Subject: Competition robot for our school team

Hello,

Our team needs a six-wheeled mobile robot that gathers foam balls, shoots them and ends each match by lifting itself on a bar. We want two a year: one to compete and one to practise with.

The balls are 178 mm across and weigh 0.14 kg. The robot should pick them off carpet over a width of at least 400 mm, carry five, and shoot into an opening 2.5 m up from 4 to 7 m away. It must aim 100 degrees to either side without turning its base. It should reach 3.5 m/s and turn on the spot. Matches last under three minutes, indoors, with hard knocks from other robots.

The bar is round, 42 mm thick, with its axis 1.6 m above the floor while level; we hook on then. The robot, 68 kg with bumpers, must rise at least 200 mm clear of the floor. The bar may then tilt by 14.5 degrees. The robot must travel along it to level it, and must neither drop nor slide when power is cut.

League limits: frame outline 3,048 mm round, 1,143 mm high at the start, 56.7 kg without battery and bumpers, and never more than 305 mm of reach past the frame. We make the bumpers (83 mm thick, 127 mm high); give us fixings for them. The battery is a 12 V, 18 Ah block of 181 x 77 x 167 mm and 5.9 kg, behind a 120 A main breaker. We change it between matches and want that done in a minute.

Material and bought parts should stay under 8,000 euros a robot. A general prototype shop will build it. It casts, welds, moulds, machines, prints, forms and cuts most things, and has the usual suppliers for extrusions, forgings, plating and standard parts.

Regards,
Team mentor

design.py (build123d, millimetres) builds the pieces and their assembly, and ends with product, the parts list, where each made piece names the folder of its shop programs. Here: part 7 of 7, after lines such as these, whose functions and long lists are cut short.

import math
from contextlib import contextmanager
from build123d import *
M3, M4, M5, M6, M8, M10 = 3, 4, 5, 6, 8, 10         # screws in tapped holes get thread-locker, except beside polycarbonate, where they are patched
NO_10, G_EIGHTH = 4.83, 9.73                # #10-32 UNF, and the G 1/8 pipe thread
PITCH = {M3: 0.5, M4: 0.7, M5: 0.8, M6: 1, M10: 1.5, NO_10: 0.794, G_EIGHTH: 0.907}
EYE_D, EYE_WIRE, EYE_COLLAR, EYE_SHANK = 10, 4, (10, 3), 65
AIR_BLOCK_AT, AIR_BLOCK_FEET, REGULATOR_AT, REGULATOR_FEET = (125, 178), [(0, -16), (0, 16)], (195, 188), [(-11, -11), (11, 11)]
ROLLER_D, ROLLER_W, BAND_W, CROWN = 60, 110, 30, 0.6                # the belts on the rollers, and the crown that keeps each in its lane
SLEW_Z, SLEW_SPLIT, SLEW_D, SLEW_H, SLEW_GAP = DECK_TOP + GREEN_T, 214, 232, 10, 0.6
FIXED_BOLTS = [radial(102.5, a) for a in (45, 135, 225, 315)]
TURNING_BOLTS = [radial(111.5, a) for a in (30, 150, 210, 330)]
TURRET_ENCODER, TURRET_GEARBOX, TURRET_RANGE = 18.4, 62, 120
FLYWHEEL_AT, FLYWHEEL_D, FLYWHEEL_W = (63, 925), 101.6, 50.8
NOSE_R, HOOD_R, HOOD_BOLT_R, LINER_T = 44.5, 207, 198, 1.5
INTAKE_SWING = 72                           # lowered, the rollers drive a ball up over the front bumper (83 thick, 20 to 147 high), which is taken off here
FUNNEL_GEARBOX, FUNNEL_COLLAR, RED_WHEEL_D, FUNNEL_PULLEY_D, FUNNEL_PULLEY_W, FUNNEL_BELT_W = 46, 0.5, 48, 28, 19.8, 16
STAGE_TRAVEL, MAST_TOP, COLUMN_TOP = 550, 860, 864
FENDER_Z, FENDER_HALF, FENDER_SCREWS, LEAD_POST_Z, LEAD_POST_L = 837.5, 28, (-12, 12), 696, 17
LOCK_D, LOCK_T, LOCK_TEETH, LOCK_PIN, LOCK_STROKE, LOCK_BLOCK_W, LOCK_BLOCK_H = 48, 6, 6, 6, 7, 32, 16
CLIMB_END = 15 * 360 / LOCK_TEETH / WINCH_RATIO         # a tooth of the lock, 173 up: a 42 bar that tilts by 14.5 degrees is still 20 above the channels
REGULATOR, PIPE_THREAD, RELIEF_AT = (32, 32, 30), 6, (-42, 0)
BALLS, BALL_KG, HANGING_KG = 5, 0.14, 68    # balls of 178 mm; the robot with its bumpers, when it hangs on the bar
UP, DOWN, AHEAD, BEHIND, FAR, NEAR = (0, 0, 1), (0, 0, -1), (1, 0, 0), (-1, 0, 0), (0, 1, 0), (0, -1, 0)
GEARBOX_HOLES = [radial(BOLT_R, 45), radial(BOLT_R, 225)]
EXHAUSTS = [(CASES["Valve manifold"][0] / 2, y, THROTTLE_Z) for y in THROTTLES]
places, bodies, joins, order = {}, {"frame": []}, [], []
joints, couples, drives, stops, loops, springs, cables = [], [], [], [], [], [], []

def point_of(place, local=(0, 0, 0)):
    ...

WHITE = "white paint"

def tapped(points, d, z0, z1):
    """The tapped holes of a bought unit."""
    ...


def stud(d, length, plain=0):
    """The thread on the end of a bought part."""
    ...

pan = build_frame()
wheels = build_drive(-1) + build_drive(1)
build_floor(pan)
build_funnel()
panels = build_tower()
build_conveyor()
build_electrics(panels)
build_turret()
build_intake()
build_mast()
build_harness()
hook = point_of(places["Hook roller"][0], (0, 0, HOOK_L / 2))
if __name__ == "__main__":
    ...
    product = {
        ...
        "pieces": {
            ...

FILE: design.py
            "Air regulator": {"bought": "relieving air regulator, set to 4.1 bar, push-in ports, G 1/8 gauge port", "material": "aluminium", "finish": "#262626 paint", "grams": 85, "threads": tapped(REGULATOR_FEET, M4, 0, 8) + tapped([(0, 0)], G_EIGHTH, REGULATOR[2], REGULATOR[2] - PIPE_THREAD)},
            "Motor controller": {"bought": "brushless motor controller SPARK MAX, 12 V 60 A, 100 A peak, CAN", "material": "ABS", "finish": "black plastic", "grams": 113},
            "Gyro": {"bought": "gyro module, CAN, 12 V", "material": "ABS", "finish": "black plastic", "grams": 15},
            "Battery tray": {"folder": "battery_tray", "material": "aluminium 5052-H32", "finish": WHITE},
            "Battery": {"bought": "sealed lead-acid battery 12 V 18 Ah", "material": "ABS", "finish": "#f0e6d5 plastic", "grams": 5900},
            "Battery strap": {"bought": "hook-and-loop webbing strap 25 mm", "material": "fabric", "finish": "#f0e6d5 fabric"},
            "Battery top strap": {"bought": "webbing strap 25 mm with a buckle", "material": "fabric", "finish": "#f0e6d5 fabric"},
            "Ramp": {"folder": "ramp", "material": "aluminium 5052-H32", "finish": WHITE},
            "Rear ramp foot": {"folder": "rear_ramp_foot", "material": "aluminium 5052-H32", "finish": WHITE},
            "Front ramp foot": {"folder": "front_ramp_foot", "material": "aluminium 5052-H32", "finish": WHITE},
            "Rivet thin": {"bought": "RIVET 4.8x6", "material": "aluminium", "finish": "aluminium"},
            "Tie mount": {"bought": "cable tie mount for a 4.8 rivet, nylon", "material": "PA6", "finish": "white plastic"},
            "Scoop": {"folder": "scoop", "material": "PETG", "finish": "white plastic"},
            "Tapping screw": {"bought": "TAPPING 2.9x13"},
            "Funnel gearbox": {"bought": "planetary gear motor 10:1, brushless 550, 12 V 280 W", "material": "aluminium", "finish": WHITE, "grams": 270, "threads": tapped(GEARBOX_HOLES, M5, -FUNNEL_GEARBOX, 12 - FUNNEL_GEARBOX)},
            "Funnel output": {"bought": "planetary gear motor 10:1, brushless 550, 12 V 280 W", "material": "steel", "finish": "steel"},
            "Funnel motor": {"bought": "planetary gear motor 10:1, brushless 550, 12 V 280 W", "material": "steel", "finish": "#8f8f86 paint", "grams": 180},
            "Funnel wheel": {"bought": "urethane wheel 48 x 12.7, 12.7 hex bore", "material": "rubber", "finish": "#f01810 rubber"},
            "Funnel pulley": {"folder": "funnel_pulley", "material": "PETG", "finish": "#4a4440 plastic"},
            "Idler post": {"folder": "idler_post", "material": "aluminium 6061-T6", "finish": "aluminium"},
            "Button screw M6x12": {"bought": "ISO7380 M6x12", "finish": "blackened steel"},
            "Funnel idler": {"folder": "funnel_idler", "material": "PA12", "finish": "#4a4440 plastic"},
            "Long shoulder screw": {"bought": "shoulder screw ISO 7379 8 x 20, M6", "material": "steel", "finish": "steel", "threads": stud(M6, 11)},
            "Funnel belt": {"bought": "flat urethane belt 16 x 1.5, 460 long, stretched 3%", "material": "rubber", "finish": "#b2aaa1 rubber"},
            "Post washer": {"folder": "post_washer", "material": "aluminium 5052-H32", "finish": "aluminium"},
            "Wall post": {"folder": "wall_post", "material": "aluminium 6061-T6", "finish": "aluminium"},
            "Button screw M5x20": {"bought": "ISO7380 M5x20", "finish": "blackened steel"},
            "Funnel wall": {"folder": "funnel_wall", "material": "PC", "finish": "white plastic"},
            "Button screw M4x12": {"bought": "ISO7380 M4x12", "finish": "blackened steel"},
            "Top rail": {"folder": "top_rail", "material": "aluminium 6061-T6", "finish": WHITE},
            "Rear post": {"folder": "rear_post", "material": "aluminium 6061-T6", "finish": WHITE},
            "Head gusset": {"folder": "head_gusset", "material": "aluminium 5052-H32", "finish": WHITE},
            "Front post": {"folder": "front_post", "material": "aluminium 6061-T6", "finish": WHITE},
            "Foot gusset": {"folder": "foot_gusset", "material": "aluminium 5052-H32", "finish": WHITE},
            "Button screw M5x60": {"bought": "ISO7380 M5x60", "finish": "blackened steel"},
            "Nut M5": {"bought": "ISO4032 M5"},
            "Lower panel": {"folder": "lower_panel", "material": "PC", "finish": "white plastic"},
            "Upper panel": {"folder": "upper_panel", "material": "PC", "finish": "white plastic"},
            "Far lower panel": {"folder": "far_lower_panel", "material": "PC", "finish": "white plastic"},
            "Far upper panel": {"folder": "far_upper_panel", "material": "PC", "finish": "white plastic"},
            "Cable shelf": {"folder": "cable_shelf", "material": "PC", "finish": "white plastic"},
            "Cable clip": {"bought": "P-clip 18 mm, nylon", "material": "PA6", "finish": "white plastic"},
            "Bearing strap": {"folder": "bearing_strap", "material": "aluminium 6061-T6", "finish": WHITE},
            "Motor strap": {"folder": "motor_strap", "material": "aluminium 6061-T6", "finish": WHITE},
            "Bearing plate": {"folder": "bearing_plate", "material": "aluminium 6061-T6", "finish": WHITE},
            "Clamp strip": {"folder": "clamp_strip", "material": "aluminium 5052-H32", "finish": WHITE},
            "Button screw M3x12": {"bought": "ISO7380 M3x12", "finish": "blackened steel"},
            "Conveyor roller": {"folder": "conveyor_roller", "material": "PETG", "finish": "#5362d1 plastic"},
            "Roller spacer": {"folder": "roller_spacer", "material": "PETG", "finish": "white plastic"},
            "Conveyor shaft": {"folder": "conveyor_shaft", "material": "aluminium 7075-T6", "finish": "aluminium"},
            "Driven shaft": {"folder": "driven_shaft", "material": "aluminium 7075-T6", "finish": "aluminium"},
            "Throat pulley": {"folder": "throat_pulley", "material": "PETG", "finish": "#5362d1 plastic"},
            "Throat wheel": {"bought": "urethane wheel 60 x 36, 12.7 hex bore", "material": "rubber", "finish": "#5362d1 rubber"},
            "Conveyor belt": {"bought": "flat urethane belt 30 x 1.5, 548 long, stretched 3%", "material": "rubber", "finish": "#35383c rubber"},
            "Short conveyor belt": {"bought": "flat urethane belt 30 x 1.5, 444 long, stretched 3%", "material": "rubber", "finish": "#35383c rubber"},
            "Gear 40T": {"bought": "spur gear 40 teeth, 20 DP, 12.7 hex bore, hard anodised", "material": "aluminium 7075-T6", "finish": "dark grey paint", "grams": 42},
            "Short spacer": {"folder": "short_spacer", "material": "PETG", "finish": "white plastic"},
            "Pulley 18T": {"bought": "timing pulley HTD 5M, 18 teeth, 12.7 hex bore", "material": "aluminium", "finish": "#3a3a37 paint", "grams": 14},
            "Motor spacer": {"folder": "motor_spacer", "material": "aluminium 6061-T6", "finish": "aluminium"},
            "Conveyor motor plate": {"folder": "conveyor_motor_plate", "material": "aluminium 5052-H32", "finish": WHITE},
            "Conveyor gearbox": {"bought": "planetary gear motor 9:1, brushless 12 V 400 W", "material": "aluminium", "finish": WHITE, "grams": 290, "threads": tapped(GEARBOX_HOLES, M5, 0, -12)},
            "Conveyor output": {"bought": "planetary gear motor 9:1, brushless 12 V 400 W", "material": "steel", "finish": "steel"},
            "Conveyor motor": {"bought": "planetary gear motor 9:1, brushless 12 V 400 W", "material": "aluminium", "finish": "#353532 paint", "grams": 425},
            "Conveyor drive belt": {"bought": "timing belt HTD 5M x 9, 78 teeth", "material": "rubber", "finish": "black rubber"},
            "Rear panel": {"folder": "rear_panel", "material": "PC", "finish": "white plastic"},
            "Front panel": {"folder": "front_panel", "material": "PC", "finish": "white plastic"},
            "Ball sensor": {"bought": "photoelectric sensor 5 V, diffuse", "material": "ABS", "finish": "black plastic", "grams": 10},
            "Radio": {"bought": "robot radio, 12 V 7 W", "material": "ABS", "finish": "white plastic", "grams": 170},
            "Board standoff": {"folder": "board_standoff", "material": "aluminium 6061-T6", "finish": "aluminium"},
            "Electrics board": {"folder": "electrics_board", "material": "PC", "finish": "white plastic"},
            "Distribution panel": {"bought": "power distribution panel 12 V, 16 branches with 40, 30 and 20 A breakers, CAN", "material": "ABS", "finish": "black plastic", "grams": 720},
            "Button screw M4x16": {"bought": "ISO7380 M4x16", "finish": "blackened steel"},
            "Main controller": {"bought": "robot controller roboRIO, 12 V 45 W, CAN, USB, digital inputs", "material": "ABS", "finish": "grey plastic", "grams": 340},
            "Main breaker": {"bought": "main circuit breaker 120 A with stop button, 12 V", "material": "ABS", "finish": "black plastic", "grams": 120},
            "Battery plug": {"bought": "two-pole battery plug and socket, 12 V 120 A", "material": "PC", "finish": "red plastic", "grams": 70},
            "Button screw M4x30": {"bought": "ISO7380 M4x30", "finish": "blackened steel"},
            "Lock nut M4": {"bought": "ISO10511 M4"},
            "Regulator module": {"bought": "voltage regulator module 12 V 2 A and 5 V 2 A", "material": "ABS", "finish": "black plastic", "grams": 50},
            "Pneumatic module": {"bought": "pneumatic control module 12 V, CAN, 17 A compressor output", "material": "ABS", "finish": "black plastic", "grams": 62},
            "Throttle": {"bought": "exhaust throttle with silencer, M5", "material": "brass", "finish": "brass", "threads": stud(M5, 5)},
            "Valve manifold": {"bought": "manifold with two 5/2 solenoid valves, 12 V", "material": "aluminium", "finish": "#2a62d8 paint", "grams": 150,
                               "threads": [{"male": False, "d": M5, "pitch": PITCH[M5], "from": [x, y, z], "to": [x - 6, y, z]} for x, y, z in EXHAUSTS]},
            "Signal lamp": {"bought": "signal lamp 12 V 1 W", "material": "PC", "finish": "orange plastic", "grams": 35},
            "Deck": {"folder": "deck", "material": "aluminium 5052-H32", "finish": WHITE},
            "Stop block": {"folder": "stop_block", "material": "aluminium 6061-T6", "finish": WHITE},

            "Fixed ring": {"folder": "fixed_ring", "material": "aluminium 6061-T6", "finish": "#5fd35f paint"},
            "Slewing inner ring": {"bought": "ball slewing ring bearing 196 x 232 x 10, aluminium", "material": "aluminium", "finish": "aluminium", "grams": 190, "threads": tapped(FIXED_BOLTS, M4, 0, SLEW_H - SLEW_GAP)},
            "Slewing outer ring": {"bought": "ball slewing ring bearing 196 x 232 x 10, aluminium", "material": "aluminium", "finish": "aluminium", "grams": 210, "threads": tapped(TURNING_BOLTS, M4, SLEW_H, SLEW_GAP)},
            "Turret encoder": {"bought": "planetary gear motor 50:1 with absolute encoder, brushless 550, 12 V 280 W", "material": "aluminium", "finish": "#262626 paint", "grams": 70, "threads": tapped(GEARBOX_HOLES, M5, 0, -12)},
            "Turret output": {"bought": "planetary gear motor 50:1 with absolute encoder, brushless 550, 12 V 280 W", "material": "steel", "finish": "steel"},
            "Turret gearbox": {"bought": "planetary gear motor 50:1 with absolute encoder, brushless 550, 12 V 280 W", "material": "aluminium", "finish": WHITE, "grams": 370},
            "Turret motor": {"bought": "planetary gear motor 50:1 with absolute encoder, brushless 550, 12 V 280 W", "material": "steel", "finish": "#8f8f86 paint", "grams": 180},
            "Turret pinion": {"folder": "turret_pinion", "material": "PETG", "finish": "white plastic"},
            "Limit switch": {"bought": "magnetic limit switch, Hall effect, 5 V", "material": "ABS", "finish": "black plastic", "grams": 3},
            "Turret pulley": {"folder": "turret_pulley", "material": "PA12", "finish": "white plastic"},
            "Turret plate": {"folder": "turret_plate", "material": "aluminium 6061-T6", "finish": WHITE},
            "Clip arm": {"folder": "clip_arm", "material": "aluminium 6061-T6", "finish": WHITE},
            "Throat guide": {"folder": "throat_guide", "material": "PA12", "finish": "white plastic"},
            "Magnet": {"bought": "MAGNET 6x3"},
            "Turret belt": {"bought": "timing belt HTD 5M x 9, 176 teeth", "material": "rubber", "finish": "#f4f4ec rubber"},
            "Shooter cheek": {"folder": "shooter_cheek", "material": "aluminium 6061-T6", "finish": WHITE},
            "Motor pulley": {"bought": "double timing pulley HTD 5M, 30 teeth, 8 mm keyed bore", "material": "aluminium", "finish": "#3a3a37 paint", "grams": 95},
            "Angle bracket": {"folder": "angle_bracket", "material": "aluminium 6061-T6", "finish": WHITE},
            "Button screw M5x10": {"bought": "ISO7380 M5x10", "finish": "blackened steel"},
            "Hood standoff": {"folder": "hood_standoff", "material": "aluminium 6061-T6", "finish": "aluminium"},
            "Hood liner": {"folder": "hood_liner", "material": "PC", "finish": "white plastic"},
            "Button screw M5x16": {"bought": "ISO7380 M5x16", "finish": "blackened steel"},
            "Flywheel": {"bought": "shooter wheel 101.6 x 50.8, urethane tread bonded to a turned aluminium core, 12.7 hex bore, balanced, 12,000 rpm", "material": "rubber", "finish": "#f4f4ec rubber"},
            "Flywheel core": {"bought": "shooter wheel 101.6 x 50.8, urethane tread bonded to a turned aluminium core, 12.7 hex bore, balanced, 12,000 rpm", "material": "aluminium 6061-T6", "finish": WHITE},
            "Flywheel spacer": {"folder": "flywheel_spacer", "material": "PETG", "finish": "white plastic"},
            "Flywheel shaft": {"folder": "flywheel_shaft", "material": "steel C45", "finish": "steel"},
            "Camera plate": {"folder": "camera_plate", "material": "aluminium 5052-H32", "finish": WHITE},
            "Grommet": {"bought": "snap-in cable grommet for a 10 mm hole in 3 mm sheet, nylon", "material": "PA12", "finish": "black plastic", "grams": 0.2},
            "Camera": {"bought": "USB vision camera module 32 x 32, 5 V 1 W", "material": "ABS", "finish": "black plastic", "grams": 20},
            "Board spacer": {"bought": "nylon spacer 3.2 x 6 x 4", "material": "PA6", "finish": "white plastic"},
            "Light board": {"folder": "light_board", "material": "FR4", "finish": "green"},
            "Cap screw M3x10": {"bought": "ISO4762 M3x10", "finish": "blackened steel"},
            "Button screw M5x8": {"bought": "ISO7380 M5x8", "finish": "blackened steel"},
            "Flywheel belt": {"bought": "timing belt HTD 5M x 9, 62 teeth", "material": "rubber", "finish": "black rubber"},
            "Encoder shaft": {"folder": "encoder_shaft", "material": "aluminium 7075-T6", "finish": "aluminium"},
            "Encoder pulley": {"folder": "encoder_pulley", "material": "PETG", "finish": "#5362d1 plastic"},
            "Encoder belt": {"bought": "timing belt HTD 5M x 9, 116 teeth", "material": "rubber", "finish": "black rubber"},
            "Bracket spacer": {"folder": "bracket_spacer", "material": "aluminium 6061-T6", "finish": "aluminium"},
            "Encoder bracket": {"folder": "encoder_bracket", "material": "aluminium 6061-T6", "finish": WHITE},
            "Right pivot bracket": {"folder": "right_pivot_bracket", "material": "aluminium 5052-H32", "finish": WHITE},
            "Left pivot bracket": {"folder": "left_pivot_bracket", "material": "aluminium 5052-H32", "finish": WHITE},
            "Nut strip": {"folder": "nut_strip", "material": "aluminium 6061-T6", "finish": "aluminium"},
            "Anchor foot": {"folder": "anchor_foot", "material": "aluminium 6061-T6", "finish": WHITE},
            "Cap screw M5x16": {"bought": "ISO4762 M5x16", "finish": "blackened steel"},
            "Cylinder bracket": {"folder": "cylinder_bracket", "material": "aluminium 5052-H32", "finish": WHITE},
            "Anchor spacer": {"folder": "anchor_spacer", "material": "aluminium 6061-T6", "finish": "aluminium"},
            "Anchor pin": {"bought": "shoulder screw ISO 7379 8 x 25, M6", "material": "steel", "finish": "steel", "threads": stud(M6, 11)},
            "Washer M6": {"bought": "ISO7089 M6"},
            "Intake cheek": {"folder": "intake_cheek", "material": "PC", "finish": "#797973 plastic"},
            "Tie rod": {"folder": "tie_rod", "material": "aluminium 6061-T6", "finish": "aluminium"},
            "Tie tube": {"folder": "tie_tube", "material": "PC", "finish": "clear"},
            "Small E-clip": {"bought": "DIN6799 8", "finish": "blackened steel"},
            "Roller tube": {"folder": "roller_tube", "material": "aluminium 6061-T6", "finish": "aluminium"},
            "Roller sleeve": {"bought": "silicone grip tubing 28.6 x 32", "material": "silicone", "finish": "#797973 rubber"},
            "Roller plug": {"folder": "roller_plug", "material": "PETG", "finish": "white plastic"},
            "Intake drive shaft": {"folder": "intake_drive_shaft", "material": "aluminium 7075-T6", "finish": "aluminium"},
            "Intake shaft": {"folder": "intake_shaft", "material": "aluminium 7075-T6", "finish": "aluminium"},
            "Grip wheel": {"bought": "compliant wheel 56 x 25.4, 12.7 hex bore", "material": "rubber", "finish": "#797973 rubber"},
            "Roller belt": {"bought": "timing belt HTD 5M x 9, 63 teeth", "material": "rubber", "finish": "black rubber"},
            "Bush": {"bought": "sintered bronze flanged bush 8 x 12 x 7.85", "material": "sintered bronze", "finish": "bronze"},
            "Button screw M5x25": {"bought": "ISO7380 M5x25", "finish": "blackened steel"},
            "Intake pinion": {"bought": "timing pulley HTD 5M, 15 teeth, 8 mm keyed bore", "material": "aluminium", "finish": "#5362d1 paint", "grams": 11},
            "Intake pulley": {"folder": "intake_pulley", "material": "PETG", "finish": "#5362d1 plastic"},
            "Intake belt": {"bought": "timing belt HTD 5M x 9, 52 teeth", "material": "rubber", "finish": "black rubber"},
            "Short shoulder screw": {"bought": "shoulder screw ISO 7379 8 x 8, M6", "material": "steel", "finish": "steel", "threads": stud(M6, 11)},
            "Lock nut M6": {"bought": "ISO7040 M6"},
            "Cylinder barrel": {"bought": "air cylinder, double acting, 19 mm bore x 146 stroke, rear eye, long rod, 10 bar", "material": "stainless steel", "finish": "#f2f1e6 paint", "grams": 150},
            "Cylinder rod": {"bought": "air cylinder, double acting, 19 mm bore x 146 stroke, rear eye, long rod, 10 bar", "material": "stainless steel", "finish": "stainless steel", "grams": 95},
            "Rod block": {"folder": "rod_block", "material": "aluminium 6061-T6", "finish": WHITE},
            "Set screw": {"bought": "ISO4026 M6x8"},
            "Rod pin": {"bought": "shoulder screw 8 x 8, short thread M6 x 9", "material": "steel", "finish": "steel", "threads": stud(M6, 9)},
            "Bumper pad": {"bought": "FOOT 20x8"},
            "Eye bolt": {"bought": "eye bolt with collar M5 x 65, closed 10 mm eye, 800 N working load", "material": "stainless steel", "finish": "stainless steel", "threads": stud(M5, EYE_SHANK)},
            "Lead clip": {"bought": "P-clip 9.5 mm, nylon", "material": "PA6", "finish": "white plastic"},
            "Sensor plug": {"bought": "six-way latching plug and socket on the sensor cable", "material": "PA6", "finish": "black plastic"},
            "Right stage channel": {"folder": "right_stage_channel", "material": "aluminium 5052-H32", "finish": WHITE},
            "Slide pad": {"folder": "slide_pad", "material": "acetal (POM)", "finish": "white plastic"},
            "Shoe": {"folder": "shoe", "material": "acetal (POM)", "finish": "white plastic"},
            "Guide spacer": {"folder": "guide_spacer", "material": "aluminium 7075-T6", "finish": "aluminium"},
            "Guide bearing": {"bought": "BEARING 608"},
            "Button screw M8x30": {"bought": "ISO7380 M8x30", "finish": "blackened steel"},
            "Lock nut M8": {"bought": "ISO7040 M8"},
            "Tape post": {"folder": "tape_post", "material": "aluminium 6061-T6", "finish": "aluminium"},
            "Spring tape": {"bought": "constant-force spring 38 x 0.4, 73 N: the drawn-out part", "material": "stainless spring steel 301", "finish": "stainless steel", "flexible": True},
            "Button screw M5x30": {"bought": "ISO7380 M5x30", "finish": "blackened steel"},
            "Floor rod": {"folder": "floor_rod", "material": "aluminium 6061-T6", "finish": "aluminium"},
            "Column": {"folder": "column", "material": "aluminium 6061-T6", "finish": WHITE},
            "Lead bushing": {"bought": "snap-in cable grommet for a 12.7 mm hole in a 3.2 mm wall, nylon", "material": "PA12", "finish": "black plastic"},
            "Clip spacer": {"folder": "clip_spacer", "material": "aluminium 6061-T6", "finish": "aluminium"},
            "Lead post": {"bought": "hexagon standoff 11 x 17, M5 female", "material": "steel", "finish": "zinc steel", "threads": tapped([(0, 0)], M5, 0, LEAD_POST_L)},
            "Fender": {"folder": "fender", "material": "aluminium 6061-T6", "finish": WHITE},
            "Hook frame": {"folder": "hook_frame", "material": "aluminium 6061-T6", "finish": WHITE},
            "Traverse gearbox": {"bought": "planetary gear motor 35:1 with hex socket, brushless 12 V 400 W, with spring-applied brake 0.3 N m", "material": "aluminium", "finish": WHITE, "grams": 330, "threads": tapped(GEARBOX_HOLES, M5, 0, -12)},
            "Traverse output": {"bought": "planetary gear motor 35:1 with hex socket, brushless 12 V 400 W, with spring-applied brake 0.3 N m", "material": "steel", "finish": "steel"},
            "Traverse motor": {"bought": "planetary gear motor 35:1 with hex socket, brushless 12 V 400 W, with spring-applied brake 0.3 N m", "material": "aluminium", "finish": "#353532 paint", "grams": 425},
            "Traverse brake": {"bought": "planetary gear motor 35:1 with hex socket, brushless 12 V 400 W, with spring-applied brake 0.3 N m", "material": "steel", "finish": "#f2f1e6 paint", "grams": 110},
            "Cap screw M5x12": {"bought": "ISO4762 M5x12", "finish": "blackened steel"},
            "Hook roller": {"folder": "hook_roller", "material": "aluminium 6061-T6", "finish": "aluminium"},
            "Hook tread": {"folder": "hook_tread", "material": "rubber NBR", "finish": "black rubber"},
            "Hook shaft": {"folder": "hook_shaft", "material": "steel C45", "finish": "steel"},
            "Carriage plate": {"folder": "carriage_plate", "material": "acetal (POM)", "finish": "white plastic"},
            "Carriage spacer": {"folder": "carriage_spacer", "material": "aluminium 6061-T6", "finish": "aluminium"},
            "Column spacer": {"folder": "column_spacer", "material": "aluminium 6061-T6", "finish": "aluminium"},
            "Carriage sleeve": {"folder": "carriage_sleeve", "material": "aluminium 7075-T6", "finish": "aluminium"},
            "Cap screw M8x100": {"bought": "ISO4762 M8x100", "finish": "blackened steel"},
            "Cap screw M5x80": {"bought": "ISO4762 M5x80", "finish": "blackened steel"},
            "Wide washer": {"bought": "large washer ISO 7093 for M5, 5.3 x 15 x 1.2", "material": "steel", "finish": "zinc steel"},
            "Rope bobbin": {"folder": "rope_bobbin", "material": "aluminium 6061-T6", "finish": "aluminium"},
            "Button screw M5x35": {"bought": "ISO7380 M5x35", "finish": "blackened steel"},
            "Left stage channel": {"folder": "left_stage_channel", "material": "aluminium 5052-H32", "finish": WHITE},
            "Sheave": {"folder": "sheave", "material": "acetal (POM)", "finish": "white plastic"},
            "Lead sheave": {"folder": "lead_sheave", "material": "PA12", "finish": "white plastic"},
            "Stage tie": {"folder": "stage_tie", "material": "aluminium 5052-H32", "finish": WHITE},
            "Spool cheek": {"folder": "spool_cheek", "material": "aluminium 5052-H32", "finish": WHITE},
            "Button screw M3x5": {"bought": "ISO7380 M3x5", "finish": "blackened steel"},
            "Spring coil": {"bought": "constant-force spring 38 x 0.4, 73 N: the wound part", "material": "stainless spring steel 301", "finish": "#ecebdf paint", "grams": 130},
            "Spool half": {"folder": "spool_half", "material": "acetal (POM)", "finish": "white plastic"},
            "Spool axle": {"folder": "spool_axle", "material": "aluminium 6061-T6", "finish": "aluminium"},
            "Upright spacer": {"folder": "upright_spacer", "material": "aluminium 6061-T6", "finish": "aluminium"},
            "Nut plate": {"folder": "nut_plate", "material": "aluminium 6061-T6", "finish": WHITE},
            "Cap screw M5x60": {"bought": "ISO4762 M5x60", "finish": "blackened steel"},
            "Spring guard": {"folder": "spring_guard", "material": "aluminium 5052-H32", "finish": WHITE},
        },
        "bodies": bodies,
        "joins": joins,
        "joints": joints,
        "couples": couples,
        "loops": loops,
        "stops": stops,
        "springs": springs,
        "drives": drives,
        "rolls": {"along": AHEAD, "wheels": wheels},
        "tools": [{"on": "Grip wheel-4", "at": point_of(places["Grip wheel"][3]), "payload_kg": BALL_KG},
                  {"on": "Conveyor roller-3", "at": point_of(places["Conveyor roller"][2], (-ROLLER_D / 2, 0, 0)), "payload_kg": round(BALLS * BALL_KG, 1)},
                  {"on": "Hood liner-1", "at": (FLYWHEEL_AT[0], 0, FLYWHEEL_AT[1] + HOOD_R / 2), "payload_kg": BALL_KG},
                  {"on": "Hook roller-1", "at": hook, "payload_kg": HANGING_KG}],
        # Rails: the battery (12 V, 18 Ah) feeds the distribution panel through its plug and the 120 A main breaker, whose button cuts every drive.
        #   12 V, 40 A branches, 12 AWG: one controller (60 A, 100 A peak) for each of the four drive motors, both flywheel motors, intake, conveyor and winch
        #   12 V, 30 A branches, 12 AWG: one controller each for the turret and both funnel motors
        #   12 V, 20 A branch: the traverse's controller, which lets its motor draw more for a second at most; the lead up the mast has three cores of 16 AWG
        #   12 V, 10 and 20 A outputs, 18 AWG: main controller, pneumatic module, regulator module, gyro
        #   12 V 2 A, regulated: radio and light board.  5 V 2 A from the main controller: the sensors on its inputs, camera (USB)
        # Each motor's phases and Hall sensors run to its own controller; one CAN line joins main controller, pneumatic module, controllers, gyro and panel.
        # Three encoders of two channels each, the mast's two end switches and two ball sensors go to the main controller's ten inputs; it drives the signal lamp.
        #   For each ball that the lower sensor sees, it runs the conveyor on by one ball's length, until the upper sensor sees the stack.
        # The turret's absolute encoder and its two limit switches go to the data port of the turret's controller, which feeds them.
        # The pneumatic module reads the pressure switch, and drives the compressor (10 A) and the valves for the intake's cylinders and the winch's lock; without air or power the lock's pin drops in.
        #   A third output (0.25 A) frees the traverse's brake, which holds the robot's place on the bar whenever the drives are cut.
        # The mast's middle switch goes to the limit input of the winch's controller, and ends a climb before the bar meets the first stage. The program passes it only to stow the empty mast,
        #   with the current held to 10 A: the rope then pulls 180 N, which beats the springs (60 N) but can't lift the robot.
        "cables": cables,
        "order": order,
        "show": [{"move": {"intake": INTAKE_SWING}, "seconds": 0.8},
                 {"move": {"roll": 400, "intake rollers": 1440, "right funnel": 1800, "left funnel": -720, "conveyor": -720}, "seconds": 1.4},
                 {"move": {"turret": TURRET_RANGE, "flywheel": 1800}, "seconds": 1},
                 {"move": {"turret": 0, "intake": 0, "flywheel": 3600, "conveyor": -1440}, "seconds": 1},
                 {"move": {"mast": STAGE_TRAVEL}, "seconds": 1.2},
                 {"move": {"mast": CLIMB_END}, "seconds": 0.8},
                 {"move": {"lock": LOCK_STROKE, "traverse": 720}, "seconds": 0.6}],
        "spec": {"grams": 59000,
                 "volts": 12,
                 "loads": [{"on": "Hook roller-1", "newtons": round(9.81 * HANGING_KG), "way": UP, "at": hook}]},
    }
